**Robotic milling cell for large shaped work**

**Who needs it and why**
- Model makers, mould shops and stone workshops carve large pieces in foam, wood and soft stone.
- They want one robotic milling cell that finishes the top and all sides of a piece without re-clamping it.

**Volume**
- 60 cells a year.

**Work**
- Pieces up to 1.2 m across, weighing up to 15 kN.
- Clamping slots 18 mm wide to DIN 650, for clamps that customers own.
- Clamping surface no higher than 0.95 m, for loading by hoist.

**Arm**
- Payload 210 kg at the tool flange, milling head included, with its centre of mass 240 mm ahead of the flange and 270 mm off its axis.
- Wrist reach at least 2.4 m from the arm's upright axis.
- Every arm joint at least 100°/s.
- Return to a taught point within 0.2 mm.
- Flange: six M10 threads on a 125 mm circle.

**Milling**
- At least 8 kW and 16,000 rpm.
- Customers' BT40 holders, changed automatically, with at least seven in store.

**Site**
- 400 V three-phase, 6 bar air and chilled water come from the shop.
- Standing equipment and shop connections within 5.0 × 4.5 m.
- Cell mass below 4.5 t.
- Dust everywhere. The floor is concrete and may be drilled.
- The customer supplies the fence. Its gate must stay locked until the cutter has stopped.

**Our shop and suppliers**
- We weld, machine, paint, wire and assemble. Suppliers offer forging, casting, sheet metal, gears, grinding, moulding, printing, extrusion, springs, rubber and electronics.

## Design

**Getting round the work**

The piece decides the layout. With its middle 2,250 mm from the arm's upright axis, the back of a 1.2 m piece lies at 2,850 mm, beyond any wrist near the 2.4 m target. I could put the arm on a rail beside the work, but that adds a long, dusty guideway and still leaves the far side hidden. Turning the work is simpler: a rotary table brings every side to a fixed arm.

With the spindle upright over the table's centre, the hand points 35° down. The spindle axis then stands 381 mm ahead of the wrist (465 × cos 35°), so the wrist needs only 1,869 mm.

On the floor, the arm's shoulder would be 675 mm up, below an 824 mm table top. A 1,040 mm pedestal lifts it to 1,715 mm. Pedestal and table share one welded frame of 140 × 140 × 6 box section in S235, so levelling does not move one against the other. Eight foot plates take M20 anchors. The 28 mm top plate is faced after welding, because welding would pull a finished face out of flat.

The platter is cast iron, 1,330 mm across and 50 mm thick, with six 18 mm T-slots each way. It sits on a cycloidal reducer whose own bearings carry it. The motor hangs inside a 520 mm drum, sheltered from falling chips.

**Holding 210 kg at full stretch**

I choose a 1,150 mm link and a 1,200 mm forearm. With the shoulder 350 mm out and A2 at its −5° limit, the wrist reaches 2,696 mm. The payload's centre lies √(455² + 270²) = 529 mm from the wrist centre.

- **A2:** the payload alone asks 210 × 9.81 × 2.88 m = 5.9 kNm, and I estimate 10.5 kNm with the arm's own weight. A 28 Nm motor through 267:1 at 80% gives 6.0 kNm, so the bare drive fails. A larger drive would put more mass on the column. A hydropneumatic cylinder needs no power. At 154 bar on 2,099 mm² it pulls 32 kN on a 198 mm lever, or 6.4 kNm. That leaves about 4.1 kNm for the drive. With the link upright and the forearm stretched backward, the cylinder adds to the load instead: 22 kN on a 40 mm lever, or 0.9 kNm, on top of an estimated 4.5 makes 5.4 kNm for the drive. The 22 Nm motor that serves A1 would give only 4.7 kNm here.
- **A3:** the payload asks 210 × 9.81 × 1.73 m = 3.6 kNm. The arm's own weight brings that to an estimated 4.5 kNm. With a 22 Nm motor the drive would give 4.4 kNm, which moves the load but cannot hold it there indefinitely. The 28 Nm motor gives 28 × 252 × 0.8 = 5.6 kNm, so the reducer's own 4.9 kNm is the limit. The peak is 12 kNm.
- **A4 and A5:** each sees 210 × 9.81 × 0.529 = 1,090 Nm from the payload, against 1,400 and 1,225 Nm rated. The hand's own weight comes on top, and A5 has only 135 Nm left for it.
- **A6:** 210 × 9.81 × 0.27 = 556 Nm against 730 Nm.
- **A1:** gravity does not load it. I estimate 3,300 kg m² at full stretch, which 12 kNm brings to 123°/s in about 0.6 s.

The 28 Nm motor is 40 mm longer and 5 kg heavier than the 22 Nm one. Each sits on the axis that it turns, so only the one at the elbow loads another joint: 5 × 9.81 × 1.15 = 56 Nm on A2. It is wound for 4,600 rpm instead of 5,500, so it draws about 12 × 28 / 22 × 4,600 / 5,500 = 12.8 A, which suits the 2.5 mm² leads and 16 A contacts. The controller's drives for A2 and A3 are ordered for 13 A.

Cycloidal reducers serve all seven axes, because each brings the main bearings of its joint.

Base, column, link arm and swivel housing are ductile iron. The forearm and wrist fork are A356 aluminium, since their weight loads both A2 and A3. All are sand cast: they are hollow and curved, and 60 sets a year pay for patterns but not for dies. Cores need wide openings, and every seat carries stock for milling. A 26 mm rib leads the counterbalance's pull into the column's A2 housing.

A1 turns ±185°, more than a full circle, so a fixed stop would block its range. A 50 mm pin under the column instead pushes a sliding block along a curved channel. At 12 kNm and 320 mm radius the pin takes 37.5 kN.

**Three motions through one wrist**

Motors at the wrist would be simple, but two of them put 23.6 kg at the forearm's far end. I put the A4 and A5 motors at its tail, where they help to balance it. Each drives a 35 × 2 mm tube, 735 mm long. Hinged at its splines, such a tube whirls near 10,800 rpm; A5 needs 172/6 × 240 = 6,880 rpm. The A6 motor lies inside the forearm.

Spur gears, concentric shafts, bevel gears and two toothed belts carry the motion on. The long tubes are S355. The other shafts and the spur gears are 42CrMo4, with the spur teeth hobbed and induction hardened. The price is coupling: A5 and A6 motors must also turn when A4 does.

**Tools, hoses and cables**

The spindle is bought: 9 kW, 18,000 rpm, BT40, liquid cooled. A welded aluminium bracket holds it, and its seat is bored after welding. Eight milled acetal forks hold tools beside the pedestal. A steel key in each keeps the holder turned to suit the spindle's drive keys.

The motor leads and one data cable rise through the 100 mm tube in A1; a board on the column reads the resolvers. The spindle hose cannot follow them, because A4 and A6 each turn ±350°. I clamp it only at the frame and above the spindle, with 10 m between. It slides through three rounded steel rings and two printed bend guards. At both extremes it lies twice round the wrist and draws about 1.2 m from its loops.

Motors, reducers, bearings, accumulators, controller and inverter are bought. The cabinets are cut and folded sheet.

**Building and reaching it again**

The frame is welded, faced, painted and anchored first, and the table follows. Column, A1 reducer and base go on as one unit, then link arm, forearm and a wrist built on the bench. The long shafts go in from the tail. Counterbalance, cables, rack, cabinets, spindle and hose complete the cell.

The guard round A1 comes off in two halves to expose the stop. A hatch in the forearm reaches the A6 plugs. Every gear room has at least one oil plug.

**Against the brief**

- Work size and slots: met, 1,330 mm platter for 1,200 mm pieces and 18 mm slots.
- 15 kN on the table: to be tested with the load off centre.
- Top and all sides in one clamping: to be tested. The reach is enough in plan, but a level spindle takes about 1,030 mm from cutter tip to hose clamp, and only 1,025 mm lie between the near side of a 1.2 m piece and the pedestal. Low cuts there need an approach from beside the table, which has to be worked out, or a table that stands further out.
- Clamping height: met, 824 mm of the 950 allowed.
- Payload: not shown yet, for moving or for continuous holding. By my estimates A3 needs about 4.5 kNm against 4.9 with the forearm level and fully loaded. A2 needs about 5.4 against 6.0 when the link is upright and the forearm points backward. A3's reducer is rated at only 4.9 kNm, so the 4.5 must be confirmed by weighing the forearm and wrist, and the loads of A2 and A5 likewise. A joint that comes out above its rating needs a larger drive. My 70 kg estimate for the milling head needs about 2.1 kNm at A3.
- Reach: met, 2,696 mm where 2,400 are asked.
- Joint speed: met, 103°/s against 100 at the slowest, A2 (4,600 × 6 / 267).
- Return within 0.2 mm: to be tested. Position is read only at the motors, so gear play and flex go unseen.
- Flange: met, six M10 on 125 mm.
- Spindle and tools: met, 9 kW (8), 18,000 rpm (16,000), eight places (seven). The automatic change is to be tested at every fork.
- Floor space: met, about 4.5 × 3.8 m including connections, within 5.0 × 4.5 m.
- Supplies: met, 400 V three-phase at 40 A, 6 bar air and 4 l/min of chilled water.
- Mass: 3,778 kg budgeted, limit 4,500. The arm's castings may add a sixth to its 1,078 kg, which still fits; to be weighed.
- Gate: the inverter brakes the spindle in 2 s and the lock waits for its standstill signal; to be tested.
- Dust: to be tested. The gear rooms are sealed, but the drum round the table motor has open hand holes, which need covers.

Two other limits stay open. A2, A3 and A5 cannot sweep end to end from every pose: another axis must first move clear, and the controller needs blocked zones to enforce it. Programs should keep the wrist near its middle, because the fully wound hose bends its cables tightly. The cables' smallest permitted radius must set the final range of A4 and A6.

**An arm that can outrun its stops**

The A1 to A3 buffers stall a drive at peak torque, but from full speed the controller must brake first. If it fails, A1 alone brings ½ × 3,300 × 2.15² = 7.6 kJ to its stop. All three joints need crushable stops that hold at full speed and load; their stroke and backing have to be worked out and tested, and may cost some travel.

The model that follows doesn't have these stops. They hold up any release.

design.py (build123d, millimetres) builds the pieces and their assembly, and ends with product, the parts list, where each made piece names the folder of its shop programs. Its other words: bodies: what moves as one, the first standing still; joins: how the copies of a body hold; joints: a tree, each at 0 in the pose drawn; stops: copies that meet at the end of a range; loops: pins that close a linkage; couples: gears, screws, belts and cables; followers: pushed along until they touch; order: each copy with the way it comes from, and how far; show: about six seconds of the product at work; stands: false if it is held, hung or bolted down; mounted: what a wall, door or bench holds; pushed: stays until it is moved on; carries: the load of its use; yearly: how many are made in a year; spec: the ratings, loads, sizes and flows of such a product; drives: what moves each axis; tools: tool points with their payload; harnesses: wires and cables with their ends, holds and runs, cut to length. Part 1 of 7:

FILE: design.py
"""Robotic milling cell: a six-axis arm on a pedestal, with spindle, rotary table, tool rack and two cabinets."""

import math
from bisect import bisect
from collections import namedtuple
from contextlib import contextmanager
from functools import cache
from itertools import accumulate
from types import SimpleNamespace as Sizes

from build123d import *


X, Y, Z = Vector(1, 0, 0), Vector(0, 1, 0), Vector(0, 0, 1)
CUT = Mode.SUBTRACT
Bolts = namedtuple("Bolts", "circle count m phase skip", defaults=(0.5, 0))  # phase in pitches; skip leaves out the first ones
Drilling = namedtuple("Drilling", "at along d depth tap tap_depth through seat ream lead_in pitch", defaults=(0, 0, True, None, False, 0, 0))
Mouth = namedtuple("Mouth", "at out d size", defaults=(0.6,))  # the lead-in chamfer of a seat
PITCH = {3: 0.5, 4: 0.7, 5: 0.8, 6: 1, 8: 1.25, 10: 1.5, 12: 1.75, 16: 2, 20: 2.5, 24: 3}
CLEARANCE = {3: 3.4, 4: 4.5, 5: 5.5, 6: 6.6, 8: 9, 10: 11, 12: 13.5, 16: 17.5, 20: 22, 24: 25}
COUNTERBORE = {5: 10, 6: 11, 8: 15, 10: 18, 12: 20, 16: 26}

# ---------------------------------------------------------------- axes
# Sizes are in the cell's frame: x from the arm toward the table, y to the arm's left.
SHOULDER_OUT, SHOULDER_UP = 350, 675
LINK_LENGTH, FOREARM_LENGTH, FOREARM_DROP, HAND_LENGTH = 1150, 1200, 41, 215
POSE = {"A1": 0, "A2": -46, "A3": 63, "A4": 0, "A5": 18, "A6": 0}
LIMITS = {"A1": (-185, 185), "A2": (-140, -5), "A3": (-120, 155), "A4": (-350, 350), "A5": (-125, 125), "A6": (-350, 350)}
# A2, A3 and A5 go from end to end once the arm is swung aside, the link raised and the mast turned: else the spindle meets the table, the base or the forearm on the way.
CLEAR_AT = {"A2": {"A1": -45}, "A3": {"A2": -105}, "A5": {"A6": 90}}
SPEEDS = {"A1": 123, "A2": 103, "A3": 109, "A4": 179, "A5": 172, "A6": 219, "table": 60}
OVERRUN = 1.5  # degrees past a limit of A1, A2, A3 or A5 at which its buffer touches
# In this pose a two-pin gauge enters the pair of reamed seats that lie across each joint, and sets its zero
MASTERING = {"A1": -20, "A2": -120, "A3": 110, "A4": 0, "A5": 0, "A6": 0, "table": 0}
GAUGE_SEAT = Sizes(d=6, depth=8, angle=170, skirt=400, foot=455, table=185)
PILOT = 4  # depth to which a reducer's carrier is let into the link that it drives
SEAT_PLAY = 0.04  # comes off every spigot
MILLED = 0.04  # H7: goes onto a seat that is too large for the boring head
TIGHT = 0.01  # goes onto a shaft, and comes off a bore, that takes a bearing or a gear

# ---------------------------------------------------------------- floor frame and pedestal
TUBE = Sizes(w=140, h=140, wall=6, r=12)
PEDESTAL = Sizes(side=1250, height=1040, plate=28, window=(430, 160, -80), brace_run=750)  # the window lies under the cable clamp and the drain plug of the base
FRAME = Sizes(front=2840, lift=20, cap=4, strut_toe=1675, clamp_y=-300, tie_x=1200, ties_z=(200, 400), cross_x=(-555, 555, 1734, 2250, 2766))
FOOT = Sizes(length=200, out=160, x=(-500, 590, 1670, 2736), hole_x=55, hole_out=100, gusset=(130, 125, 12))
BEAM_TOP = FRAME.lift + TUBE.h
RAIL_UNDER = PEDESTAL.height - PEDESTAL.plate - TUBE.h
LEG_AT = (PEDESTAL.side - TUBE.w) / 2
# The touch pad stands on the outboard arm, where an upright tool reaches it with the spindle clear of the column (A1 to A6 at 21, -91, 151, 41, 77, -156).
SETTER = Sizes(at=(440, 440), foot=(120, 80, 10), holes=100, d=70, height=95, cap=(96, 10), arm=(60, 130), switch=(100, 22), knobs=(24, 22, 44), reach=100)

# ---------------------------------------------------------------- rotary table
TABLE = Sizes(x=2250, deck=(1130, 1110, 20), plate=(1050, 1000, 25), window=400, clamp=(485, 460), jack_in=70, pins=446)  # two locating pins under the drum
DRUM = Sizes(d=520, wall=10, height=399, gap=1, head=46, head_d=540)
HAND_HOLES = (Sizes(at=180, angle=44, z=(25, 165)), Sizes(at=90, angle=34, z=(225, 345)))  # at the plugs of the table motor, and under the oil drain
CABLE_CLIP = Sizes(bore=18, wall=2.5, w=15, screw=22, at=(-385, -50))
TABLE_MOTOR_PLATE = Sizes(d=340, t=44, floor=30, bolts=Bolts(314, 8, 10, 0), drain=120)
HUB = Sizes(d=340, t=47, pilot=60, rise=10, air_room=(96, 34), inner=Bolts(130, 4, 16), outer=Bolts(296, 4, 16, 0))
PLATTER = Sizes(d=1330, t=50, edge=12, slots=6, pitch=215, slot=18, tee=(30, 12), depth=30)  # T-slots DIN 650-18
TRAY = Sizes(d=1540, height=150, t=4, hole=400, bolts=Bolts(470, 8, 8), drain=(600, 40))

# ---------------------------------------------------------------- tool rack
RACK_TUBE = Sizes(w=90, h=90, wall=3, r=6)
RACK = Sizes(x=345, span=930, y=-1740, top=865, lift=35, cross_y=-1085, end=(170, 100, 10), end_holes=(134, 50), gusset=(150, 150, 6), gusset_hole=50,
             pad=12, foot=(90, 190, 20), shelf=(1020, 130, 10), forks=8, pitch=126, filled=3)
TOOL_FORK = Sizes(w=76, t=12, back=100, front=22, mouth=52.3, flare=4, play=0.2, holes=40, hole_back=82)
FORK_KEY = Sizes(w=56, length=20, t=3, tongue=15.5, tip=24)  # enters a drive slot of the holder
HOLDER = Sizes(groove=53, vee=10, flank=30, flange=63, faces=(-8.4, 16.6), gap=2, slot=(16.1, 22.6, 21), gauge=44.45, taper=65.4, small=25.4)  # BT40, MAS 403

# ---------------------------------------------------------------- bought drives
BIG_MOTOR = Sizes(side=180, flange=18, length=330, spigot=114, bolts=Bolts(200, 4, 12), shaft=32, shaft_length=58, key=(10, 3), sockets="side")
ARM_MOTOR = Sizes(**vars(BIG_MOTOR) | {"length": 370})  # A2 and A3, which hold the payload: same flange and shaft
WRIST_MOTOR = Sizes(side=134, flange=14, length=250, spigot=110, bolts=Bolts(150, 4, 10), shaft=19, shaft_length=36, key=None, sockets="box")
HAND_MOTOR = Sizes(side=100, flange=12, length=220, spigot=80, bolts=Bolts(115, 4, 8), shaft=20, shaft_length=36, key=(6, 2.5), sockets="rear")
MOTOR_SOCKET = Sizes(power=26, signal=20, height=22, apart=40, from_flange=270, box=(76, 84, 190))
A1_GEAR = Sizes(d=520, spigot=390, carrier=350, front=44, flange=50, length=134, bore=161, case=Bolts(475, 16, 16), out=Bolts(280, 12, 16), through=False, tapped_case=False, ratio=37.34)
A2_GEAR = Sizes(d=395, spigot=345, carrier=300, front=44, flange=50, length=170, bore=56, case=Bolts(371, 16, 12), out=Bolts(240, 12, 16), through=True, tapped_case=True, ratio=267)
A3_GEAR = Sizes(d=325, spigot=280, carrier=250, front=36, flange=45, length=137, bore=56, case=Bolts(303, 16, 12), out=Bolts(200, 12, 16), through=False, tapped_case=False, ratio=252, notch=15)
A4_GEAR = Sizes(d=240, spigot=190, carrier=160, front=44, flange=25, length=86, bore=46, case=Bolts(220, 16, 10), out=Bolts(130, 8, 12), through=True, tapped_case=False, ratio=71, notch=10)
A5_GEAR = Sizes(d=206, spigot=170, carrier=150, front=54, flange=20, length=74, bore=41, case=Bolts(188, 12, 8), out=Bolts(120, 8, 12, 0, 1), through=True, tapped_case=False, ratio=77)
A6_GEAR = Sizes(d=190, spigot=140, carrier=110, front=24, flange=22, length=60, bore=41, case=Bolts(168, 16, 8), out=Bolts(88, 12, 8), through=False, tapped_case=False, ratio=153, notch=10)
for drive in (BIG_MOTOR, WRIST_MOTOR, HAND_MOTOR):
    drive.spigot_seat = drive.spigot + MILLED / 2
for drive in (A1_GEAR, A2_GEAR, A3_GEAR, A4_GEAR, A5_GEAR, A6_GEAR):
    drive.spigot_seat, drive.carrier_seat = drive.spigot + MILLED, drive.carrier + MILLED
INPUT_HUB = Sizes(d=55, out=20, depth=50, seal=(55, 72, 8))
INPUT_COLLAR = 12
MOTOR_PILOT = 6  # depth of the seat for a motor's spigot
MOTOR_GAP = 34  # from a reducer's back to its motor's flange
A1_SLEEVE = Sizes(d=160, bore=114, out=15, bolts=Bolts(140, 8, 8), pilot=122, tube=(110, 100), tube_top=345, seal=(110, 130, 12))
A1_STAGE = Sizes(module=2.5, pinion=17, wheel=117, width=25)
WRIST_STAGE = Sizes(module=2, pinion=17, wheel=53, width=18)
BACKLASH = 0.12
A1_MOTOR_Y = A1_STAGE.module * (A1_STAGE.pinion + A1_STAGE.wheel) / 2
SHAFT_OFFSET = WRIST_STAGE.module * (WRIST_STAGE.pinion + WRIST_STAGE.wheel) / 2
SOCKET_END = Sizes(d=50, bore=32.03, length=60, depth=50, gap=8, slot=49)  # the end of a shaft that takes a large motor's shaft
KEY = Sizes(w=8, h=7, length=20, sunk=4, r=4)  # DIN 6885-1 A
TUBE_KEY = Sizes(w=8, h=5, length=16, sunk=3, r=4)  # DIN 6885-3 A, for a hollow shaft
SLEEVE_KEY = Sizes(w=12, h=6, length=16, sunk=4, r=0)  # DIN 6885-3 B
CIRCLIPS = {15: (14.3, 1, 20), 20: (19, 1.2, 23.5), 25: (23.9, 1.2, 30), 40: (37.5, 1.75, 46)}  # DIN 471: groove, thickness, outside
BORE_CIRCLIP = Sizes(groove=49.5, t=1.75, inside=41, gap=12, end=6)  # DIN 472 for a 47 bore, which runs on by end beyond its bearing
CLIP_END = 3  # of a shaft, beyond the hub that its circlip holds
LARGE_KEY = Sizes(w=10, h=8, length=36, sunk=5, r=5)
for key in (KEY, TUBE_KEY, SLEEVE_KEY):
    key.rise = key.h - key.sunk + 0.3
OIL_PLUG = Sizes(m=16, pitch=1.5, length=12, pad=34)
OIL_WAYS = Sizes(d=14, apart=78)
CASE_PLUG = Sizes(m=10, pitch=1, length=8, z=85, angles=(240, 300))

# ---------------------------------------------------------------- base and column
BASE_FOOT = Sizes(d=980, flats=860, t=32, bolt_circle=920, bolt_spread=7, seat=46, pin_x=455, pin=20, pin_shank=12, relief=(530, 16, 8))  # the rim is relieved between the pairs of bolts
BASE_BODY = Sizes(d=812, shoulder=100, lip=122, wall=10, deck=(34, 12), pad=380, top=140, pad_under=100, bore=100, box_x=-440, box_w=220, cable_z=69, cable_d=50, clamp=(-250, 0, 98), drain=100)
# A1 turns more than once round: a pin under the column pushes a drag stop along a curved channel of the base, up to a buffer at either end
STOP_PIN = Sizes(r=320, d=50, z=(190, 266), boss=80, web=60, sunk=14)
DRAG_STOP = Sizes(w=66, h=44, angle=16, dog=(36, 40, 86), floor=132, play=0.5, corner=7.5)
KEEPER = Sizes(w=106, t=10, angle=25, seat_angle=36, r=12, slot_w=39, slot_angle=20, rows=86, step=14)
GUARD = Sizes(t=1.5, play=0.3, top=278, top_d=770, opening=730, band=30, r=8, screws=6, seam=2.5, seam_angle=60)  # its two halves come off sideways and lay the A1 stop open
SKIRT = Sizes(d=850, z=285, t=13, wall=9, brim=36, rise=22)
DOME = Sizes(ring=512, seat=230, d=440, roof=324, top=340, motor=400, pinion_hole=60, pad_wall=16, pad_roof=30)
SHOULDER = Sizes(right=-130, boss=402, floor=-48, motor=-20, collar=(424, 446, 150, 198), stop_r=(202, 238), stop_y=-215, stop_root=-100, stop_arc=20, gauge=(260, -84))
# Level sections of the column: z, x from, x to, y from, y to, fullness (left, right), y of the longest line.
# The neck flares out of the skirt and swells into the bowl of A2.
SHOULDER_ROWS = ((288, 70, 414, -262, 268, (2.2, 2.2), 10), (316, 84, 400, -206, 226, (2.3, 2.4), 10), (348, 96, 390, -160, 192, (2.5, 2.8), 10), (388, 105, 402, -134, 176, (2.8, 3.3), 10),
                 (430, 108, 452, -126, 178, (3, 4), 5), (482, 108, 522, -126, 194, (3.3, 4.6), 0), (560, 108, 584, -126, 208, (3.8, 5.5), 0), (620, 108, 606, -126, 211, (4, 6), 0),
                 (675, 108, 612, -126, 212, (4, 6), 0), (740, 116, 604, -126, 212, (3.9, 5.8), 0), (804, 142, 578, -126, 208, (3.7, 5.2), 0), (858, 182, 538, -123, 196, (3.3, 4.5), 0),
                 (898, 234, 486, -114, 168, (2.9, 3.6), 0), (924, 295, 425, -90, 116, (2.5, 2.8), 0), (934, 346, 374, -22, 26, (2, 2), 0))
BOWL_ROOM = Sizes(x=360, contour=((380, -113), (440, -104), (464, -90), (482, -45), (482, 60), (472, 100), (454, 135), (416, 164)))  # diameter, y
NECK_ROOM_ROWS = ((288, 102, 382, -218, 232, 92, 90), (316, 111, 374, -177, 202, 82, 74), (348, 115, 372, -140, 175, 80, 64), (392, 121, 384, -117, 160, 70, 50), (438, 124, 438, -112, 165, 78, 46),
                  (488, 123, 480, -107, 178, 80, 32), (560, 120, 520, -107, 192, 98, 36), (640, 122, 520, -107, 192, 102, 36))  # z, x from, x to, y from, y to, corners (left, right)
NECK_BOX = Sizes(wall=12, roof=(640, 90, 55), window=70, left_window=(230, 392), rear_window=(20, 405))  # a curved web shuts the neck; its core leaves by two windows
BALANCER_PIVOT = (-360, -250, 640)
TAIL = Sizes(y=(SHOULDER.right, -104), clamp_z=670, rim=22, recess=8, outline=((-250, 290), (190, 290), (190, 560), (215, 810), (-120, 690, 300), (-425, 710, 60), (-410, 500, 150)))
# Behind the hood, a level rib leads the pull of the counterbalance from the boss of its pivot to the bowl of A2
TAIL_RIB = Sizes(t=26, outline=((BALANCER_PIVOT[0], -108), (BALANCER_PIVOT[0], -186), (-220, -186, 400), (140, -120), (140, -108)))
CHEEK = Sizes(y=(-450, -410), boss=90, eye_top=705, eye_boss=30, web=-424, floor=((-130, 287), (-130, 303), (-262, 314, 190), (-362, 480), (-374, 473), (-268, 300, 200)))
# The right horn sweeps up and back from the rim of the skirt to the pivot of the counterbalance; it is scooped out on its inner side.
HORN_ROWS = ((288, -170, 150, -416, -290, 2.1), (315, -232, 62, -426, -330, 2.3), (346, -276, -38, -436, -366, 2.6), (392, -328, -130, -446, -392, 2.9), (460, -380, -198, -452, -404, 3.2),
             (560, -416, -250, -451, -406, 3.4), (640, -425, -284, -448, -408, 3.6), (680, -412, -304, -447, -410, 3.6), (701, -384, -334, -444, -414, 3))
HORN_SCOOP = Sizes(floor=-430, outline=((-215, 425, 20), (-282, 585, 18), (-392, 585, 18), (-335, 425, 40)))
LEFT_HORN = Sizes(y=(297, 319), outline=((-190, 290), (120, 290), (46, 350, 120), (36, 507, 40), (-96, 507, 40), (-106, 350, 120)))
SLOT_TUBE = Sizes(w=180, h=100, wall=6, r=12)
FORK_SLOT = Sizes(length=400, rise=100, ahead=95, pads=((-270, -470, 445), (-30, 335, 445)), pad=(110, 90), plate=(190, 170, 15), holes=(60, 44), window=(200, 50), clamps=(-155, 150))

# ---------------------------------------------------------------- link arm: rows are x, y from, y to, z from, z to, fullness
LINK_ROWS = ((-110, -440, -296, -150, 150, 4), (0, -452, -296, -186, 186, 4), (150, -456, -292, -184, 184, 4), (400, -446, -268, -164, 150, 4),
             (700, -424, -238, -150, 120, 4), (900, -398, -226, -154, 122, 4), (1050, -364, -223, -156, 146, 4.5), (1150, -336, -222, -156, 156, 5))
LINK_BODY = Sizes(wall=9, hub=330, hub_room=((190, 30), (280, 52)), disc=(384, -282, -316), head=(320, -345), pocket=288, floor=30, tip_y=-282, mouth=((-112, -318), (-10, -462)),
                  clamps=((200, -468, -10), (920, -410, -30)), foot_clamp=-160, pad=(44, 104), rib=(40, -152), rib_root=125, boss=36, boss_pairs=((460, -446, -15), (610, -436, -15)), bosses_apart=145)
CRANK = Sizes(r=210, angle=85, d=96, y=(-434, -280), core=32, room=(-420, -322))
EAR = Sizes(angle=-138, spread=17, r=(180, 237), y=(-316, -226, -184), root=(150, 72), finger=(201, -150), buffer=(220, -182))  # the buffers' faces lie at spread to either side
BUFFER = Sizes(d=30, height=20, stud=12)
# A block stalls A1, A2 or A3 at peak torque (17 to 28 MPa) and takes up about 0.35 kJ. From full speed it is the controller that brakes, ahead of the limit.
BLOCK_BUFFER = Sizes(length=60, w=40, height=32, edge=5, plate=6, screws=34)

# ---------------------------------------------------------------- forearm
FOREARM_ROWS = ((-175, -84, 108, -212, 212, 6), (-60, -98, 112, -208, 198, 5), (80, -100, 112, -200, 168, 4), (220, -108, 114, -182, 116, 3),
                (380, -116, 116, -164, 82, 2.3), (540, -120, 120, -161, 79, 2), (735, -120, 120, -161, 79, 2))
FOREARM = Sizes(wall=12, rear_wall=24, nose_wall=34, nose_bore=200, boss=336, seat=-110, floor=-48, web=-34, motor=120, motor_pad=190, motor_wall=30, shaft_hole=60,
                lug=(170, 255, 104, -215), lug_wall=22, lug_angle=18, buffer_r=198, clamp_y=-170, post=(235, 58, 150), post_pad=(90, 90), tail_pad=(-125, 12, 215),
                fin=((90, -190), (130, -235, 30), (95, -285, 14), (190, -270, 40), (300, -160)), fin_y=(-46, -6), side_clamp=(330, 128, -20), plugs=((-85, 206), (-115, 234)), plug_y=-54,
                facet=((100, -96), (420, -119)), ridge=(150, 44, 650, 84))
HATCH = Sizes(at=(192, -44), hole=126, d=160, t=3, bush=44, depth=60, bolts=Bolts(143, 4, 5))  # a hand reaches the plugs of the A6 motor here
GEAR_CASE = Sizes(x=600, wall=55, room=118, lobe=44, centre=40, seal=(20, 35, 7))
COUPLING = Sizes(d=34, shaft=28, bore=20, length=60, pin=6, pin_length=32, pin_in=14, gap=8)
DRIVE_TUBE = Sizes(d=35, wall=2, seat=31.2, press=0.04, collar=6, spigot=26, pin=6)
SPLINE = Sizes(module=1, teeth=17, length=16, neck=(14, 12), bore=15.2, hub=(6, 18), relief=20, enters=20, play=0.05, end_play=0.5)
WHEEL_X = {"A5": 674, "A4": 697}  # rear faces of the two wheels along the forearm

# ---------------------------------------------------------------- wrist, about the crossing of A4 and A5
# One skin runs from the round neck over the fork and its right cover to the nose.
FORK_ROWS = ((-400, -100, 100, -100, 100, 2), (-382, -100, 100, -100, 100, 2), (-358, -116, 108, -101, 101, 2.1), (-325, -143, 124, -103, 103, 2.4), (-280, -160, 134, -102, 102, 2.8),
             (-220, -162, 136, -96, 96, 3.1), (-130, -161, 136, -87, 87, 3.4), (-50, -161, 136, -86, 86, 3.5), (0, -162, 136, -86, 86, 3.5), (32, -160, 134, -80, 80, 3.5),
             (56, -154, 128, -65, 65, 3.4), (73, -141, 118, -45, 45, 3.3), (82, -126, 110, -25, 25, 3.2), (85, -106, 100, -10, 10, 3))
COVER_ROOM_ROWS = ((-372, -96, 96, -94, 94, 2), (-353, -112, 104, -95, 95, 2.1), (-322, -138, 119, -96, 96, 2.4), (-279, -154, 128, -95, 95, 2.8), (-220, -156, 130, -89, 89, 3.1), (-130, -155, 130, -80, 80, 3.4),
                   (-50, -155, 130, -79, 79, 3.5), (0, -156, 130, -79, 79, 3.5), (30, -154, 128, -73, 73, 3.5), (52, -149, 123, -60, 60, 3.4), (67, -137, 114, -42, 42, 3.3), (75, -124, 108, -24, 24, 3.2))
FORK = Sizes(side=112, inner=72, cheek=74, drum=122, drum_edge=14, blend=220, crotch=(-175, 46), room=((-361, -198), 72, 56), cross={"A5": -314, "A6": -233}, buffer=156, buffer_seat=36, plug_z=105)
FORK_SCOOP = Sizes(contour=((128, 92), (196, 116, 30), (206, 156, 200), (240, 260)), sunk=10)  # where the hand folds back against a buffer: diameter, reach
COVER = Sizes(land=3, wall=6, seat=14, notch=12, boss=22, dome=((0, 0), (1, 12), (5, 24), (13, 35), (28, 44), (54, 49)),  # the left cover's crown: inset, height
              screws={"right": ((-335, 42), (-270, 71), (-205, 72), (-140, 69), (-75, 68), (-5, 68), (62, 33)), "left": ((-360, 46), (-270, 65), (-180, 66), (-48, 102), (48, 102), (108, 34))})
CARTRIDGE = Sizes(d=70, flange=96, t=7, inner=48, shoulder=41, seal=(30, 47, 7), sunk=4, collar=(80, 6), bolts=Bolts(83, 4, 5, 0))
MITRE = Sizes(module=3, teeth=20, face=12, back=45, hub=40, pin=5, pin_z=40.5)
PULLEY = Sizes(d=80.1, flange=87, width=23, y=121, belt=(20, 2.5), lengths={"A5": 912, "A6": 760})  # 8M, 32 teeth: 1220 N of pull at the peak of A5
ROLLER = Sizes(d=60, hub=24, z=(9, 32), off=7, eccentric=4, sunk=11)  # turned about its screw, it takes up 3 mm of belt or more each way
WRIST_SHAFT = Sizes(d=25, inner=15, tube_bore=16, collar=30, seal=(15, 21, 3))
NEEDLE_BEARING = Sizes(bore=15.02, d=21, width=12, seat=20.98)  # HK 1512 in an N6 seat: it carries the A6 shaft behind its bevel gear
SWIVEL_BODY = Sizes(d=172, y=(-70, 42), neck=138, shoulder=125, face=150, floor=134, room=72, relief=180, wall=15, edge=26, blend=12, hollow=(-44, 2), plugs=(180, 235))
TOOL_FLANGE = Sizes(d=160, t=23, bore=63, bolts=Bolts(125, 6, 10), dowel=10)
BEARINGS = {"6002": (15, 32, 9), "6004": (20, 42, 12), "6005": (25, 47, 12), "61814": (70, 90, 10)}
BEARING_SEAT = {size: d - TIGHT for size, (_, d, _) in BEARINGS.items()}

# ---------------------------------------------------------------- counterbalance, along its axis from the rear pivot
# With the link upright the accumulators hold 1.65 l of gas at 105 bar, and 0.25 l of oil in reserve. Fully forward it pulls
# 6.4 kN m at 154 bar; a fast stroke with warm gas reaches 210 bar. The piston stays clear of the head with the A2 buffer pressed flat.
BARREL = Sizes(d=80, bore=63, start=48, end=372, pilot=3, thread=68, pitch=2, thread_length=18)
HEAD = Sizes(t=46, w=96, h=250, port=98, recess=(56, 20))
PISTON = Sizes(length=30, rod=36, thread=24, pitch=2, bore=25, behind_pin=432, nose=(50, 12), seal=(53, 8), ring=(31, 2.5), ring_groove=(32, 3.3))
# Nut and eye are tightened against the rod's flats to 280 N m (70 kN, above the 44 kN of pull), and a set screw locks each.
PISTON_NUT = Sizes(d=62.6, t=10, flats=36, height=14, pocket=(45, 15), lock=6)
ROD_STUD = Sizes(neck=21, r=2, relief=7, length=28, flats=(30, 10), lock=12)
GUIDE = Sizes(d=40, flange=3)
EYE = Sizes(d=80, w=50, bush=(40, 44), shank=70, play=1)
PIVOT_PIN = Sizes(d=39.9, head=72, t=8, bolts=Bolts(57, 3, 6))
SPACER_TUBE = Sizes(d=14, wall=3)
ACCUMULATOR = Sizes(d=106, length=195, neck=20)
HOOD = Sizes(sections=((56, -42, 432, 112, 204, 155), (-36, -36, 426, 106, 194, 137), (-145, -20, 408, 76, 104, 50)),  # y, rear, front, half heights at rear, peak and front
             peak=330, wall=3, edge=14, notch=9, screws=32, recess=((110, 34), (290, 60)), sunk=8)

# ---------------------------------------------------------------- spindle, from where the flange's axis meets its own
SPINDLE_REACH = 250
ADAPTER = Sizes(d=220, t=22, plate=20, bolts=Bolts(204, 8, 8), dowel=-92)
NECK = Sizes(d=120, wall=15)
SLEEVE = Sizes(d=215, play=0.5, bottom=-100, top=175, flat=88, flat_z=(-25, 150), bolts=Bolts(186, 6, 8, 0))
SPINDLE = Sizes(d=160, pilot=(166, 20), top=380, flange=(205, 16), nose=(112, -205), shaft=(70, -220), posts=Bolts(110, 4, 8))
SHROUD = Sizes(d=164.2, t=2, screw_z=340, gap=1)
NOZZLE_RING = Sizes(d=205, t=22, nozzles=Bolts(164, 6, 10), jet=2)
AIR_GALLERY = Sizes(circle=148, w=10, depth=11, seals=(126, 164), cord=2, groove=(3, 1.5), duct=8)
MAST = Sizes(d=14, wall=2.5, length=180, plate=(110, 110, 8), clamp_turn=20)

# ---------------------------------------------------------------- hose clamps, boxes and cabinets
CLAMP = Sizes(bore=47, w=30, height=45, length=100, screws=86, strap=6, ear=8, gap=0)
CONDUIT_CLAMP = Sizes(**vars(CLAMP) | {"bore": 52})
GUARD_CLAMP = Sizes(**vars(CLAMP) | {"bore": 74, "length": 120, "screws": 106, "gap": 1.5})
# Where the hose turns down, at the post and behind the fork slot, the clamp holds a curved liner in which it slides
BEND_GUARD = Sizes(bore=66, wall=3, radius=175, arcs=(19, 43), shoulder=(78, 2), wings=94)
POST_TUBE = Sizes(w=40, h=40, wall=3, r=5)
HOSE_RING = Sizes(d=96, bore=76, w=50, lip=9, foot=(72, 5), ahead=31)  # the hose slides in its rounded bore
POST = Sizes(length=340, lean=16, head=(60, 124), head_turn=28, plate=(90, 104, 8), holes=(64, 64))
JUNCTION = Sizes(size=(260, 140, 150), wall=6, floor=8, z=104, mounts=(160, 30), entry=None)
CONVERTER = Sizes(size=(230, 160, 96), wall=5, floor=12, at=(-200, 500), mounts=(190, 60), entry=32)
BOX_LID = 3
CLINCH_NUT = Sizes(m=5, shank=6.4, grip=0.9, d=8.7, height=2)
WASHER = (6.4, 12, 1.6)
EARTH_STUD = Sizes(nut=6.8, lug=1.2, washer=(8.4, 16, 1.6))  # the lug lies between two nuts
FAN = Sizes(side=120, depth=38, holes=(105, 105), vent=(6, 90, 10), from_edge=120)
FILTER = Sizes(size=(440, 120, 14), holes=(424, 104))
BOARD = Sizes(size=(160, 110, 1.6), holes=(150, 100), lift=8)
CABINET = Sizes(at=(150, -2660), depth=530, width=720, height=1110, corner=50, lip=40, t=2, pan=22, vents=(6, 55, 14), vent_drop=55, eyes=(170, 290), back_screws=(230, 14))
TROLLEY = Sizes(castor=106, plate=(560, 760, 10), wheels=(480, 670))
POCKET_TUBE = Sizes(w=160, h=80, wall=4, r=8)
CONTROLLER = Sizes(size=(300, 520, 800), foot=(360, 3), holes=(260, 360), window=(520, 180), socket_z=110,
                   sockets={"mains": (-220, 60), "feed": (-140, 30), "table": (-85, 30), "table resolver": (-40, 24), "bus": (5, 18), "data": (50, 24), "motors": (130, 80), "earth": (215, 16),
                            "guard": (-200, 18), "pendant": (-110, 24)})  # y, width
UPPER_SOCKETS, SOCKET_ROW = ("control", "panel", "chiller", "guard", "pendant", "encoder"), 70
CABINET_DOOR = Sizes(w=592, depth=28, relief=5, sill=280, gap=3, hinges=620, latches=600, panel_screws=200, opens=148.5)  # over a screwed panel round the sockets
LATCH = Sizes(flange=(28, 3), d=22, hole=22.5, length=18, core=14, square=8, cam=(20, 40, 4), crank=12, inset=22, turn=90)  # quarter-turn
MAIN_SWITCH = Sizes(at=(190, 700), d=64, out=76, grip=(60, 16, 24))
PENDANT = Sizes(size=(240, 290, 50), at=(60, -80), pocket=(160, 120, 45), lead=100, hanger=365, tie=(140, -385))  # on the cabinet's door, under a second pocket in which its cable hangs
DESK = Sizes(at=(-780, -1690), depth=320, width=520, height=1020, knee=860, slope=130, t=2, lift=40, buttons=(-110, -10, 80), lip=30, tower=(-10, 225), panel=110, feet=(270, 440))
DESK_DOOR = Sizes(lap=15, play=1.5, jamb=20, latches=440, hinges=600, opens=190)
DOOR_GASKET = Sizes(w=24, t=3, shut=2)
HINGE = Sizes(d=10, foot=6, length=40, pin=(6, 22))  # each half
TIE_MOUNT = Sizes(side=20, t=2, bridge=(10, 6, 6), slot=(5, 2))
RESISTOR = Sizes(size=(140, 80, 40), foot=(180, 3))
UNIT_RAIL = Sizes(x=130, w=40, t=5, heights=(380, 540, 730))
GLANDS = {"Signal gland": Sizes(m=16, cable=5.4), "Hose gland": Sizes(m=16, cable=6), "Air gland": Sizes(m=20, cable=12), "Power gland": Sizes(m=25, cable=11.9), "Bundle gland": Sizes(m=32, cable=18)}
DESK_GLANDS = {"setter": ("Signal gland", 35), "release": ("Hose gland", 75), "blast": ("Air gland", 115), "sensors": ("Signal gland", 155), "air": ("Air gland", 195),
               "bus": ("Signal gland", 235), "chiller": ("Signal gland", 275), "spindle": ("Power gland", 345), "encoder": ("Signal gland", 385), "feed": ("Power gland", 425)}


# ================================================================ sketches and features
def on(origin, z=Z, x=None):
    """The place at origin whose z points the given way."""
    return Plane(Vector(origin), x_dir=x or (Y if abs(Vector(z).X) > 0.999 else X - Vector(z) * Vector(z).X), z_dir=z).location


def side_plane(y):
    """A plane across y, drawn on in x and z."""
    return Plane.XZ.offset(-y)


def polar(r, angle):
    return r * math.cos(math.radians(angle)), r * math.sin(math.radians(angle))


def outline(corners, plane=Plane.XY):
    """A face through corners (u, v) or (u, v, radius)."""
    spots, runs = [Vector(c[0], c[1]) for c in corners], []
    for k, corner in enumerate(corners):
        p = spots[k]
        if len(corner) < 3:
            runs.append([p])
            continue
        a, b = (spots[k - 1] - p).normalized(), (spots[(k + 1) % len(spots)] - p).normalized()
        half = math.acos(a.dot(b)) / 2
        reach = corner[2] / math.tan(half)
        runs.append([p + a * reach, p + (a + b).normalized() * (corner[2] / math.sin(half) - corner[2]), p + b * reach])
    edges = []
    for run, following in zip(runs, runs[1:] + runs[:1]):
        if len(run) == 3:
            edges.append(Edge.make_three_point_arc(*run))
        if (run[-1] - following[0]).length > 1e-6:
            edges.append(Edge.make_line(run[-1], following[0]))
    return plane * Face(Wire(edges))


def panel(length, width, r=0, plane=Plane.XY, at=(0, 0)):
    """A rectangle about a point, with round corners."""
    return outline([(at[0] + i * length / 2, at[1] + j * width / 2, r)[:3 if r else 2] for i, j in ((-1, -1), (1, -1), (1, 1), (-1, 1))], plane)


def disc(d, plane=Plane.XY, at=(0, 0)):
    return plane * (Pos(*at) * Face(Wire.make_circle(d / 2)))


def rod(d, start, way, length):
    return Solid.make_cylinder(d / 2, length, Plane(Vector(start), z_dir=way))


def block(xs, ys, zs):
    return Solid.make_box(*(abs(b - a) for a, b in (xs, ys, zs)), Plane((min(xs), min(ys), min(zs))))


def stepped(start, *steps, edge=0.5, bore=False):
    """A turned contour (diameter, z) from steps (diameter, up to z), with a lead-in on every outer corner."""
    way, contour = -1 if bore else 1, []
    for k, (d, end) in enumerate(steps):
        free = [not 0 <= j < len(steps) or way * (d - steps[j][0]) > 2 * edge for j in (k - 1, k + 1)]
        contour += [(d - 2 * way * edge, start), (d, start + edge)] if free[0] and edge else [(d, start)]
        contour += [(d, end - edge), (d - 2 * way * edge, end)] if free[1] and edge else [(d, end)]
        start = end
    return contour


def half_section(outside, inside=None):
    """The face that is revolved about z."""
    inside = inside or [(0, outside[0][1]), (0, outside[-1][1])]
    return outline([(d / 2, z) for d, z in [*outside, *reversed(inside)]], Plane.XZ)


def tube_section(tube, plane):
    return plane * Face(panel(tube.w, tube.h, tube.r).outer_wire(), [panel(tube.w - 2 * tube.wall, tube.h - 2 * tube.wall, tube.r - tube.wall).outer_wire()])


def inward(path, t):
    """The corners of a path that runs t to the left of the given one."""
    spots = [Vector(p[0], p[1]) for p in path]
    normals = [Z.cross((b - a).normalized()) for a, b in zip(spots, spots[1:])]
    mitres = [normals[0], *((a + b) / (1 + a.dot(b)) for a, b in zip(normals, normals[1:])), normals[-1]]
    return [p + n * t for p, n in zip(spots, mitres)]


def folded_section(path, t):
    """The section of a sheet whose outer face follows path, turning left, with an inner radius of one thickness."""
    spots, inner = inward(path, 0), inward(path, t)
    faces = [[(p.X, p.Y, r)[:3 if 0 < k < len(line) - 1 else 2] for k, p in enumerate(line)] for line, r in ((spots, 2 * t), (inner, t))]
    return outline(faces[0] + faces[1][::-1])


def half_tooth(module, teeth, r, backlash):
    """Half the angle that an involute tooth of 20 degrees takes up at radius r."""
    pitch, pressure = module * teeth / 2, math.radians(20)
    roll = math.acos(min(pitch * math.cos(pressure) / r, 1))
    return (math.pi * module / 2 - backlash) / (2 * pitch) + math.tan(pressure) - pressure - math.tan(roll) + roll


def tooth_line(module, teeth, z, tip, backlash=BACKLASH):
    """The outline of a spur gear with a tooth on +x."""
    pitch = module * teeth / 2
    root = pitch - 1.25 * module
    start = max(root, pitch * math.cos(math.radians(20)))
    edges = []
    for k in range(teeth):
        def spot(r, side, tooth=k):
            return Vector(*polar(r, 360 * tooth / teeth + side * math.degrees(half_tooth(module, teeth, r, backlash))), z)
        for side in (-1, 1):
            edges.append(Edge.make_three_point_arc(*(spot(r, side) for r in (start, (start + tip) / 2, tip))))
            if start > root:
                edges.append(Edge.make_line(spot(root, side), spot(start, side)))
        edges += [Edge.make_line(spot(tip, -1), spot(tip, 1)), Edge.make_line(spot(root, 1), spot(root, -1, k + 1))]
    return Wire(edges)


def tooth_gaps(module, teeth, z):
    """All that lies round a spur gear."""
    tip = module * (teeth / 2 + 1.1)
    return Face(Wire.make_circle(tip + module, Plane.XY.offset(z)), [tooth_line(module, teeth, z, tip)])


def groove(d, zs):
    """All that a turned groove takes away."""
    return Solid.revolve(half_section([(d + 20, z) for z in zs], [(d, z) for z in zs]), 360, Axis.Z)


def waist(d, zs, r):
    """A groove with round corners."""
    return Solid.revolve(panel(d, zs[1] - zs[0], r, Plane.XZ, (d, sum(zs) / 2)), 360, Axis.Z)


def clip_groove(d, hub_face, way=1):
    """Diameter and span of the groove for a circlip that lies against a hub."""
    floor, t, _ = CIRCLIPS[d]
    return floor, sorted((hub_face, hub_face + way * (t + 0.1)))


def keyway(d, w, rise, zs):
    """A key's room on the +x side of a bore."""
    return block((0, d / 2 + rise), (-w / 2, w / 2), zs)


def keyseat(d, z, key=KEY):
    """A key's pocket on the +x side of a shaft, with its middle at z."""
    return Solid.extrude(panel(key.w, key.length, key.r, Plane.YZ.offset(d / 2 - key.sunk), (0, z)), X * d)


def limb_section(x, y0, y1, z0, z1, n, below=None, mid=None):
    """A rounded outline across x; n is 2 for an ellipse and 6 for nearly a rectangle. It may have another fullness below its widest line, mid."""
    y, half, mid, edges = (y0 + y1) / 2, (y1 - y0) / 2, (z0 + z1) / 2 if mid is None else mid, []
    for high, n in ((z1 - mid, n), (z0 - mid, below or n)):
        turns = [k * math.pi / 400 for k in range(401)]
        rise = [abs(math.sin(t)) ** (2 / n) if 0 < k < 400 else 0 for k, t in enumerate(turns)]
        fine = [(x, y + half * math.copysign(abs(math.cos(t)) ** (2 / n), math.cos(t)), mid + high * r) for t, r in zip(turns, rise)]
        run = [0, *accumulate(math.dist(a, b) for a, b in zip(fine, fine[1:]))]
        spots = [(bisect(run, s := run[-1] * k / 12) - 1, s) for k in range(1, 12)]
        between = [Vector(fine[i]) + (Vector(fine[i + 1]) - Vector(fine[i])) * ((s - run[i]) / (run[i + 1] - run[i])) for i, s in spots]
        ways = [Z * math.copysign(run[-1] / 12, way * high) for way in (1, -1)]
        edges.append(Edge.make_spline([Vector(fine[0]), *between, Vector(fine[-1])], ways, parameters=list(range(13)), scale=False))
    return Wire(edges)


def limb(rows, wall=0, count=20, steep=False):
    """A smooth solid through rows, taken at even steps on curves that never overshoot them; with wall, the room inside. The steps of a steep one are even along its skin."""
    rows = [(x, y0 + wall, y1 - wall, z0 + wall, z1 - wall, *(n if isinstance(n, tuple) else [n]), *mid) for x, y0, y1, z0, z1, n, *mid in rows]
    steps = [math.hypot(b[0] - a[0], steep * max(abs(v - u) for u, v in zip(a[1:5], b[1:5]))) for a, b in zip(rows, rows[1:])]
    rates = [[(v - u) / h for u, v in zip(a, b)] for a, b, h in zip(rows, rows[1:], steps)]
    slopes = [rates[0], *([2 * p * q / (p + q) if p * q > 0 else 0 for p, q in zip(a, b)] for a, b in zip(rates, rates[1:])), rates[-1]]
    sections = []
    for i in range(count):
        s, k = i * sum(steps) / (count - 1), 0
        while k < len(steps) - 1 and s > steps[k]:
            s, k = s - steps[k], k + 1
        t, h = s / steps[k], steps[k]
        sections.append(limb_section(*((1 + 2 * t) * (1 - t) ** 2 * a + t * (1 - t) ** 2 * h * p + t * t * (3 - 2 * t) * b + t * t * (t - 1) * h * q
                                       for a, b, p, q in zip(rows[k], rows[k + 1], slopes[k], slopes[k + 1]))))
    return Solid.make_loft(sections)


def upright(rows, count=16):
    """A smooth solid through level sections."""
    return Plane((0, 0, 0), x_dir=Z, z_dir=Y) * limb(rows, count=count, steep=True)


# ================================================================ holes
def ring(place, bolts, z=0):
    """The points of a bolt circle."""
    return [(place * Pos(*polar(bolts.circle / 2, 360 * (k + bolts.phase) / bolts.count), z)).position for k in range(bolts.skip, bolts.count)]


def grid(place, spans, z=0):
    """The corners of a rectangle, or the two ends of a line."""
    return [(place * Pos(x, y, z)).position for x in sorted({-spans[0] / 2, spans[0] / 2}) for y in sorted({-spans[1] / 2, spans[1] / 2})]


def way_of(place, way=Z):
    return (place * Pos(way)).position - place.position


def tapped(points, along, m, depth, through=False, fine=0):
    pitch = fine or PITCH[m]
    return [Drilling(Vector(p), along, round(m - pitch + 0.01, 1), depth if through else depth + 3 * pitch, m, depth, through, pitch=pitch) for p in points]


def clear(points, along, m, depth, sunk=0):
    return [Drilling(Vector(p), along, CLEARANCE[m], depth, seat=(COUNTERBORE[m], sunk) if sunk else None) for p in points]


def plain(points, along, d, depth, **more):
    return [Drilling(Vector(p), along, d, depth, **more) for p in points]


def clinch_holes(points, along, t):
    return plain(points, along, CLINCH_NUT.shank, t)


def clamp_taps(place, depth=14, through=False, clamp=CLAMP):
    return tapped(grid(place, (0, clamp.screws)), -way_of(place), 6, depth, through)


def buffer_taps(places):
    return [h for place in places for h in tapped([place.position], -way_of(place), 8, BUFFER.stud + 2)]


def block_taps(places):
    return [h for place in places for h in tapped(grid(place, (BLOCK_BUFFER.screws, 0)), -way_of(place), 6, 12)]


def gauge_seat(at, along, through=0):
    return plain([at], along, GAUGE_SEAT.d, through or GAUGE_SEAT.depth, through=bool(through), ream=True)


def plug_taps(places, wall, plug=OIL_PLUG):
    return [h for place in places for h in tapped([place.position], -way_of(place), plug.m, wall, True, plug.pitch)]


def oil_way(place, length, plug=OIL_PLUG):
    """A long hole with a plug's thread at its mouth."""
    return plug_taps([place], length, plug)[0]._replace(tap_depth=plug.length + 4)


def motor_mouth(place, motor):
    return Mouth(place.position, -way_of(place), motor.spigot_seat)


def lead_ins(mouths):
    """Chamfers the mouths of seats in the piece that is being built."""
    add([Solid.make_cone(m.d / 2 + m.size + 0.2, m.d / 2 - 0.2, m.size + 0.4, Plane(Vector(m.at) + m.out * 0.2, z_dir=-m.out)) for m in mouths], mode=CUT)


def drill(holes):
    """Cuts holes in the piece that is being built. Threads are plain, at their major diameter."""
    cutters = []
    for h in holes:
        steps = [s for s in (h.seat, (h.tap, h.tap_depth) if h.tap else None) if s]
        if not (h.tap and h.tap_depth >= h.depth):
            steps.append((h.d, h.depth))
        point = 0 if h.through else h.d / 2 / math.tan(math.radians(59))
        wall = stepped(-1, *steps, edge=0)
        if h.lead_in:
            wall[:1] = [(h.d + 2 * h.lead_in + 2, -1), (h.d, h.lead_in)]
        section = half_section(wall, [(0, -1), (0, h.depth + point)])
        cutters.append(on(h.at, h.along) * Solid.revolve(section, 360, Axis.Z))
    if cutters:
        add(cutters, mode=CUT)


def plate(face, t, holes=(), windows=()):
    """A flat piece on z = 0."""
    with BuildPart() as part:
        extrude(face, t, dir=Z)
        if windows:
            extrude(list(windows), t, dir=Z, mode=CUT)
        drill(holes)
    return part.part


def rounded(face, y, r):
    """A cast wall or lug that reaches across y, with the edges of both sides rounded."""
    with BuildPart() as part:
        extrude(side_plane(y[0]) * face, y[1] - y[0], dir=Y)
        fillet([edge for side in part.faces().filter_by(Axis.Y) for edge in side.edges()], r)
    return part.part


def turned(outside, inside=None, holes=(), cuts=()):
    """A round piece about z."""
    with BuildPart() as part:
        revolve(half_section(outside, inside), Axis.Z)
        if cuts:
            add(list(cuts), mode=CUT)
        drill(holes)
    return part.part


def sawn(tube, length, mitres=(0, 0), holes=()):
    """A length of box section about the x axis; a mitre moves an end along x as y rises."""
    with BuildPart() as part:
        extrude(tube_section(tube, Plane.YZ), length / 2 + 2 * tube.w, both=True)
        for end, mitre in zip((-1, 1), mitres):
            split(bisect_by=Plane((end * length / 2, 0, 0), z_dir=Vector(*polar(-end, -mitre))))
        drill(holes)
    return part.part


HERE = Location()

# ================================================================ frames
CELL = Rot(0, 0, -90)
BASE = CELL * Pos(0, 0, PEDESTAL.height)
COLUMN = BASE * Rot(0, 0, POSE["A1"])
LINK = COLUMN * Pos(SHOULDER_OUT, 0, SHOULDER_UP) * Rot(0, POSE["A2"], 0)
FORE = LINK * Pos(LINK_LENGTH, 0, 0) * Rot(0, POSE["A3"], 0)
WRIST = FORE * Pos(FOREARM_LENGTH, 0, -FOREARM_DROP) * Rot(POSE["A4"], 0, 0)
SWIVEL = WRIST * Rot(0, POSE["A5"], 0)
HAND = SWIVEL * Rot(POSE["A6"], 0, 0)
FLANGE = HAND * on((HAND_LENGTH, 0, 0), X, Z)
BRACKET_ANGLE = POSE["A2"] + POSE["A3"] + POSE["A5"]
HEADSTOCK = HAND * Pos(HAND_LENGTH + SPINDLE_REACH, 0, 0) * Rot(0, -BRACKET_ANGLE, 0)


def seat_depth(gear):
    """From a reducer's output face to the back of its flange."""
    return gear.front + gear.flange


# Each reducer's output face, with z toward the link that its carrier is screwed to.
A1_AT = on((0, 0, BASE_BODY.top - PILOT), -Z)
A2_OUT = on((0, SHOULDER.right - seat_depth(A2_GEAR), 0), -Y)
A2_AT = Pos(SHOULDER_OUT, 0, SHOULDER_UP) * A2_OUT
A3_AT = on((0, FOREARM.seat - seat_depth(A3_GEAR), 0), -Y)
A3_OUT = Pos(LINK_LENGTH, 0, 0) * A3_AT
A4_OUT = on((FORK_ROWS[0][0] + PILOT, 0, 0), X, Z)
A4_AT = Pos(FOREARM_LENGTH, 0, -FOREARM_DROP) * A4_OUT
A5_AT = on((0, SWIVEL_BODY.y[1] - PILOT, 0), -Y)
A6_AT = on((SWIVEL_BODY.face + seat_depth(A6_GEAR), 0, 0), X, Z)

# Motor flanges, with z along the shaft and x toward the sockets.
FOREARM_TAIL, FOREARM_NOSE = FOREARM_ROWS[0][0], FOREARM_ROWS[-1][0]
A1_MOTOR_AT = on((0, A1_MOTOR_Y, DOME.motor), -Z, -X)
A2_MOTOR_AT = on((SHOULDER_OUT, SHOULDER.motor, SHOULDER_UP), -Y, Z)
A3_MOTOR_AT = on((0, FOREARM.motor, 0), -Y, -Z)
SHAFT_SIDE = {"A5": 1, "A4": -1}
TAIL_MOTOR_AT = {axis: on((FOREARM_TAIL, 0, side * SHAFT_OFFSET - FOREARM_DROP), X, Z if side > 0 else Y) for axis, side in SHAFT_SIDE.items()}
NOSE_AT = on((FOREARM_NOSE, 0, -FOREARM_DROP), X, Z)
GEAR_CASE_AT = on((GEAR_CASE.x, 0, -FOREARM_DROP), X, Z)


# ================================================================ floor frame and pedestal
BEAM_REAR = FRAME.cap - PEDESTAL.side / 2
BEAM_LENGTH = FRAME.front - FRAME.cap - BEAM_REAR
BEAM_MIDDLE = BEAM_REAR + BEAM_LENGTH / 2
BEAM_Z = FRAME.lift + TUBE.h / 2
LEG_LENGTH = RAIL_UNDER - BEAM_TOP
BRACE_SLOPE = math.degrees(math.atan2(LEG_LENGTH, PEDESTAL.brace_run))
STRUT_SLOPE = math.degrees(math.atan2(LEG_LENGTH, FRAME.strut_toe - PEDESTAL.side / 2))
STRUT_RISE = LEG_LENGTH - TUBE.w / 2 / math.cos(math.radians(STRUT_SLOPE))
RACK_RAIL_Z = RACK.lift + RACK_TUBE.h / 2
RACK_ENDS = [on((RACK.x + side * RACK.span / 2, -PEDESTAL.side / 2 - RACK.pad, RACK_RAIL_Z), -Y) for side in (-1, 1)]
BASE_BOLTS = [polar(BASE_FOOT.bolt_circle / 2, 45 + 90 * k + side * BASE_FOOT.bolt_spread) for k in range(4) for side in (-1, 1)]

FLOOR_BEAM = (TUBE, BEAM_LENGTH)
CROSS_BEAM = (TUBE, PEDESTAL.side - 2 * TUBE.w)
LEG = (TUBE, LEG_LENGTH)
TOP_RAIL = (TUBE, 2 * LEG_AT, (45, -45))
BRACE = (TUBE, math.hypot(LEG_LENGTH, PEDESTAL.brace_run), (BRACE_SLOPE - 90, BRACE_SLOPE - 90))
STRUT = (TUBE, STRUT_RISE / math.sin(math.radians(STRUT_SLOPE)), (-STRUT_SLOPE, 90 - STRUT_SLOPE))
TOP_PLATE_HOLES = (tapped([(*p, PEDESTAL.plate) for p in BASE_BOLTS], -Z, 24, PEDESTAL.plate, True)
                   + plain(grid(HERE, (2 * BASE_FOOT.pin_x, 0), PEDESTAL.plate), -Z, BASE_FOOT.pin_shank, PEDESTAL.plate, ream=True)
                   + tapped(grid(Pos(*SETTER.at) * Rot(0, 0, -45), (SETTER.holes, 0), PEDESTAL.plate), -Z, 6, 14))

FOOT_ANCHOR, FOOT_JACK = ((side * FOOT.hole_x, -FOOT.hole_out, FRAME.lift) for side in (1, -1))
FOOT_HOLES = clear([FOOT_ANCHOR], -Z, 20, FRAME.lift) + tapped([FOOT_JACK], -Z, 16, FRAME.lift, True)


def make_floor_beam():
    return sawn(*FLOOR_BEAM)


def make_cross_beam():
    return sawn(*CROSS_BEAM)


def make_leg():
    return sawn(*LEG)


def make_top_rail():
    return sawn(*TOP_RAIL)


def make_brace():
    return sawn(*BRACE)


def make_strut():
    return sawn(*STRUT)


def make_beam_cap():
    return plate(panel(TUBE.w - TUBE.wall, TUBE.h - TUBE.wall, TUBE.r - TUBE.wall / 2), FRAME.cap)


def make_top_plate():
    return plate(panel(PEDESTAL.side - TUBE.r, PEDESTAL.side - TUBE.r, TUBE.wall), PEDESTAL.plate, TOP_PLATE_HOLES, [panel(*PEDESTAL.window[:2], 30, at=(PEDESTAL.window[2], 0))])


def make_foot_plate():
    return plate(panel(FOOT.length, FOOT.out + TUBE.w, 10, at=(0, (TUBE.w - FOOT.out) / 2)), FRAME.lift, FOOT_HOLES)


def gusset_outline(run, rise, toe=12):
    return outline([(0, 0), (run, 0), (run, toe), (toe, rise), (0, rise)])


def make_foot_gusset():
    return plate(gusset_outline(*FOOT.gusset[:2]), FOOT.gusset[2])


# ================================================================ rotary table
TABLE_CLAMPS = [(i * TABLE.clamp[0], j * TABLE.clamp[1]) for i in (-1, 1) for j in (-1, 1)]
TABLE_JACKS = [spot for x, y in TABLE_CLAMPS for spot in ((x - math.copysign(TABLE.jack_in, x), y), (x, y - math.copysign(TABLE.jack_in, y)))]
TABLE_SIDE_JACKS = [(i * TABLE.clamp[0], j * TABLE.clamp[1]) for i, j in ((1, 0), (0, 1), (-1, 0), (0, -1))]
CABLE_CLIP_SCREW = Vector(CABLE_CLIP.at[0], CABLE_CLIP.at[1] - CABLE_CLIP.screw, TABLE.plate[2])
DECK_HOLES = tapped([(*p, TABLE.deck[2]) for p in TABLE_CLAMPS], -Z, 20, TABLE.deck[2], True) + plain(grid(HERE, (TABLE.pins, 0), TABLE.deck[2]), -Z, BASE_FOOT.pin_shank, TABLE.deck[2], ream=True)
TABLE_BEAM = (*CROSS_BEAM, (0, 0), clear(grid(Pos(0, FRAME.cross_x[-1] - TABLE.x - TABLE.clamp[0]), (2 * TABLE.clamp[1], 0), TUBE.h / 2), -Z, 24, TUBE.wall))  # the clamp screws reach through the deck
TABLE_PLATE_HOLES = (clear([(*p, TABLE.plate[2]) for p in TABLE_CLAMPS], -Z, 20, TABLE.plate[2])
                     + tapped([(*p, TABLE.plate[2]) for p in TABLE_JACKS + TABLE_SIDE_JACKS], -Z, 20, TABLE.plate[2], True) + tapped([CABLE_CLIP_SCREW], -Z, 6, 12)
                     + plain(grid(HERE, (TABLE.pins, 0)), Z, BASE_FOOT.pin + 0.1, TABLE.plate[2], ream=True))
DRUM_HEAD_HOLES = (tapped(ring(HERE, A3_GEAR.case, DRUM.head), -Z, 12, 26) + tapped(ring(HERE, TRAY.bolts, DRUM.head), -Z, 8, 18)
                   + tapped(ring(HERE, TABLE_MOTOR_PLATE.bolts), Z, 10, 22) + gauge_seat((GAUGE_SEAT.table, 0, DRUM.head), -Z))
DRUM_HEAD_MOUTHS = [Mouth((0, 0, DRUM.head), Z, A3_GEAR.spigot_seat)]
# The table is filled, vented and dipped at the plug in the middle of the platter. Its oil stands at the carrier's face, over both main bearings, under an air room in the hub.
TABLE_DRAIN, TABLE_FILLER = on((0, -TABLE_MOTOR_PLATE.drain, 0), -Z), Pos(0, 0, HUB.t + HUB.rise)
# The motor plate is centred on the reducer's own spigot.
MOTOR_PLATE = (stepped(0, (TABLE_MOTOR_PLATE.d, TABLE_MOTOR_PLATE.t), edge=1),
               stepped(0, (BIG_MOTOR.spigot_seat, 6), (INPUT_HUB.seal[1], 24), (INPUT_HUB.d + 6, TABLE_MOTOR_PLATE.floor), (A3_GEAR.spigot_seat, TABLE_MOTOR_PLATE.t), bore=True),
               clear(ring(HERE, TABLE_MOTOR_PLATE.bolts), Z, 10, TABLE_MOTOR_PLATE.t) + tapped(ring(HERE, BIG_MOTOR.bolts), Z, 12, 20) + plug_taps([TABLE_DRAIN], TABLE_MOTOR_PLATE.floor))
TABLE_HUB = (stepped(0, (HUB.d, HUB.t), (HUB.pilot - 0.1, HUB.t + HUB.rise), edge=1), None,
             clear(ring(HERE, A3_GEAR.out, HUB.t), -Z, 16, HUB.t - PILOT, 18) + tapped(ring(HERE, HUB.inner, HUB.t) + ring(HERE, HUB.outer, HUB.t), -Z, 16, 28)
             + plug_taps([TABLE_FILLER], HUB.t + HUB.rise - HUB.air_room[1]))
HUB_ROOM = stepped(0, (A3_GEAR.carrier_seat, PILOT), HUB.air_room, bore=True)[:-2] + [HUB.air_room]
PLATTER_HOLES = clear(ring(HERE, HUB.inner, PLATTER.t) + ring(HERE, HUB.outer, PLATTER.t), -Z, 16, PLATTER.t, 18) + gauge_seat((GAUGE_SEAT.table, 0, PLATTER.t), -Z, PLATTER.t)
SLOT_LINES = [(k - (PLATTER.slots - 1) / 2) * PLATTER.pitch for k in range(PLATTER.slots)]
TRAY_HOLES = clear([p for p in ring(HERE, TRAY.bolts, TRAY.t) if p.Y > 0], -Z, 8, TRAY.t)


def rolled(d, t, height, gap, holes=()):
    """A rolled shell with its seam on +x."""
    with BuildPart() as part:
        with BuildSketch():
            Circle(d / 2)
            Circle(d / 2 - t, mode=CUT)
            Rectangle(d, gap, align=(Align.MIN, Align.CENTER), mode=CUT)
        extrude(amount=height)
        drill(holes)
    return part.part


def make_table_beam():
    return sawn(*TABLE_BEAM)


def make_deck():
    return plate(panel(*TABLE.deck[:2], 10), TABLE.deck[2], DECK_HOLES, [disc(TABLE.window)])


def make_table_plate():
    return plate(panel(*TABLE.plate[:2], 10), TABLE.plate[2], TABLE_PLATE_HOLES, [disc(TABLE.window)])


def make_drum():
    with BuildPart() as part:
        add(rolled(DRUM.d, DRUM.wall, DRUM.height, DRUM.gap))
        for hole in HAND_HOLES:
            revolve(Rot(0, 0, hole.at - hole.angle / 2) * half_section([(DRUM.head_d, z) for z in hole.z]), Axis.Z, hole.angle, mode=CUT)
    return part.part


def make_drum_head():
    with BuildPart() as part:
        add(plate(disc(DRUM.head_d), DRUM.head, DRUM_HEAD_HOLES, [disc(A3_GEAR.spigot_seat)]))
        lead_ins(DRUM_HEAD_MOUTHS)
    return part.part


def make_motor_plate():
    return turned(*MOTOR_PLATE)


def make_table_hub():
    return turned(*TABLE_HUB, cuts=[Solid.revolve(half_section(HUB_ROOM), 360, Axis.Z)])


def platter_casting(stock=0):
    p = PLATTER
    pad = [(HUB.d + 8, -stock), (HUB.d + 10, 0)] if stock else []
    return turned([*pad, (p.d - 2, 0), (p.d, p.t - p.edge), (p.d - 2 * (p.edge + stock), p.t + stock)])


def make_platter():
    with BuildPart() as part:
        add(platter_casting())
        floor = PLATTER.t - PLATTER.depth
        for plane in (Plane.XZ, Plane.YZ):
            with BuildSketch(plane):
                with Locations([(line, floor) for line in SLOT_LINES]):
                    Rectangle(*PLATTER.tee, align=(Align.CENTER, Align.MIN))
                    Rectangle(PLATTER.slot, PLATTER.depth, align=(Align.CENTER, Align.MIN))
            extrude(amount=PLATTER.d, both=True, mode=CUT)
        extrude(disc(HUB.pilot), PLATTER.t, mode=CUT)
        drill(PLATTER_HOLES)
    return part.part
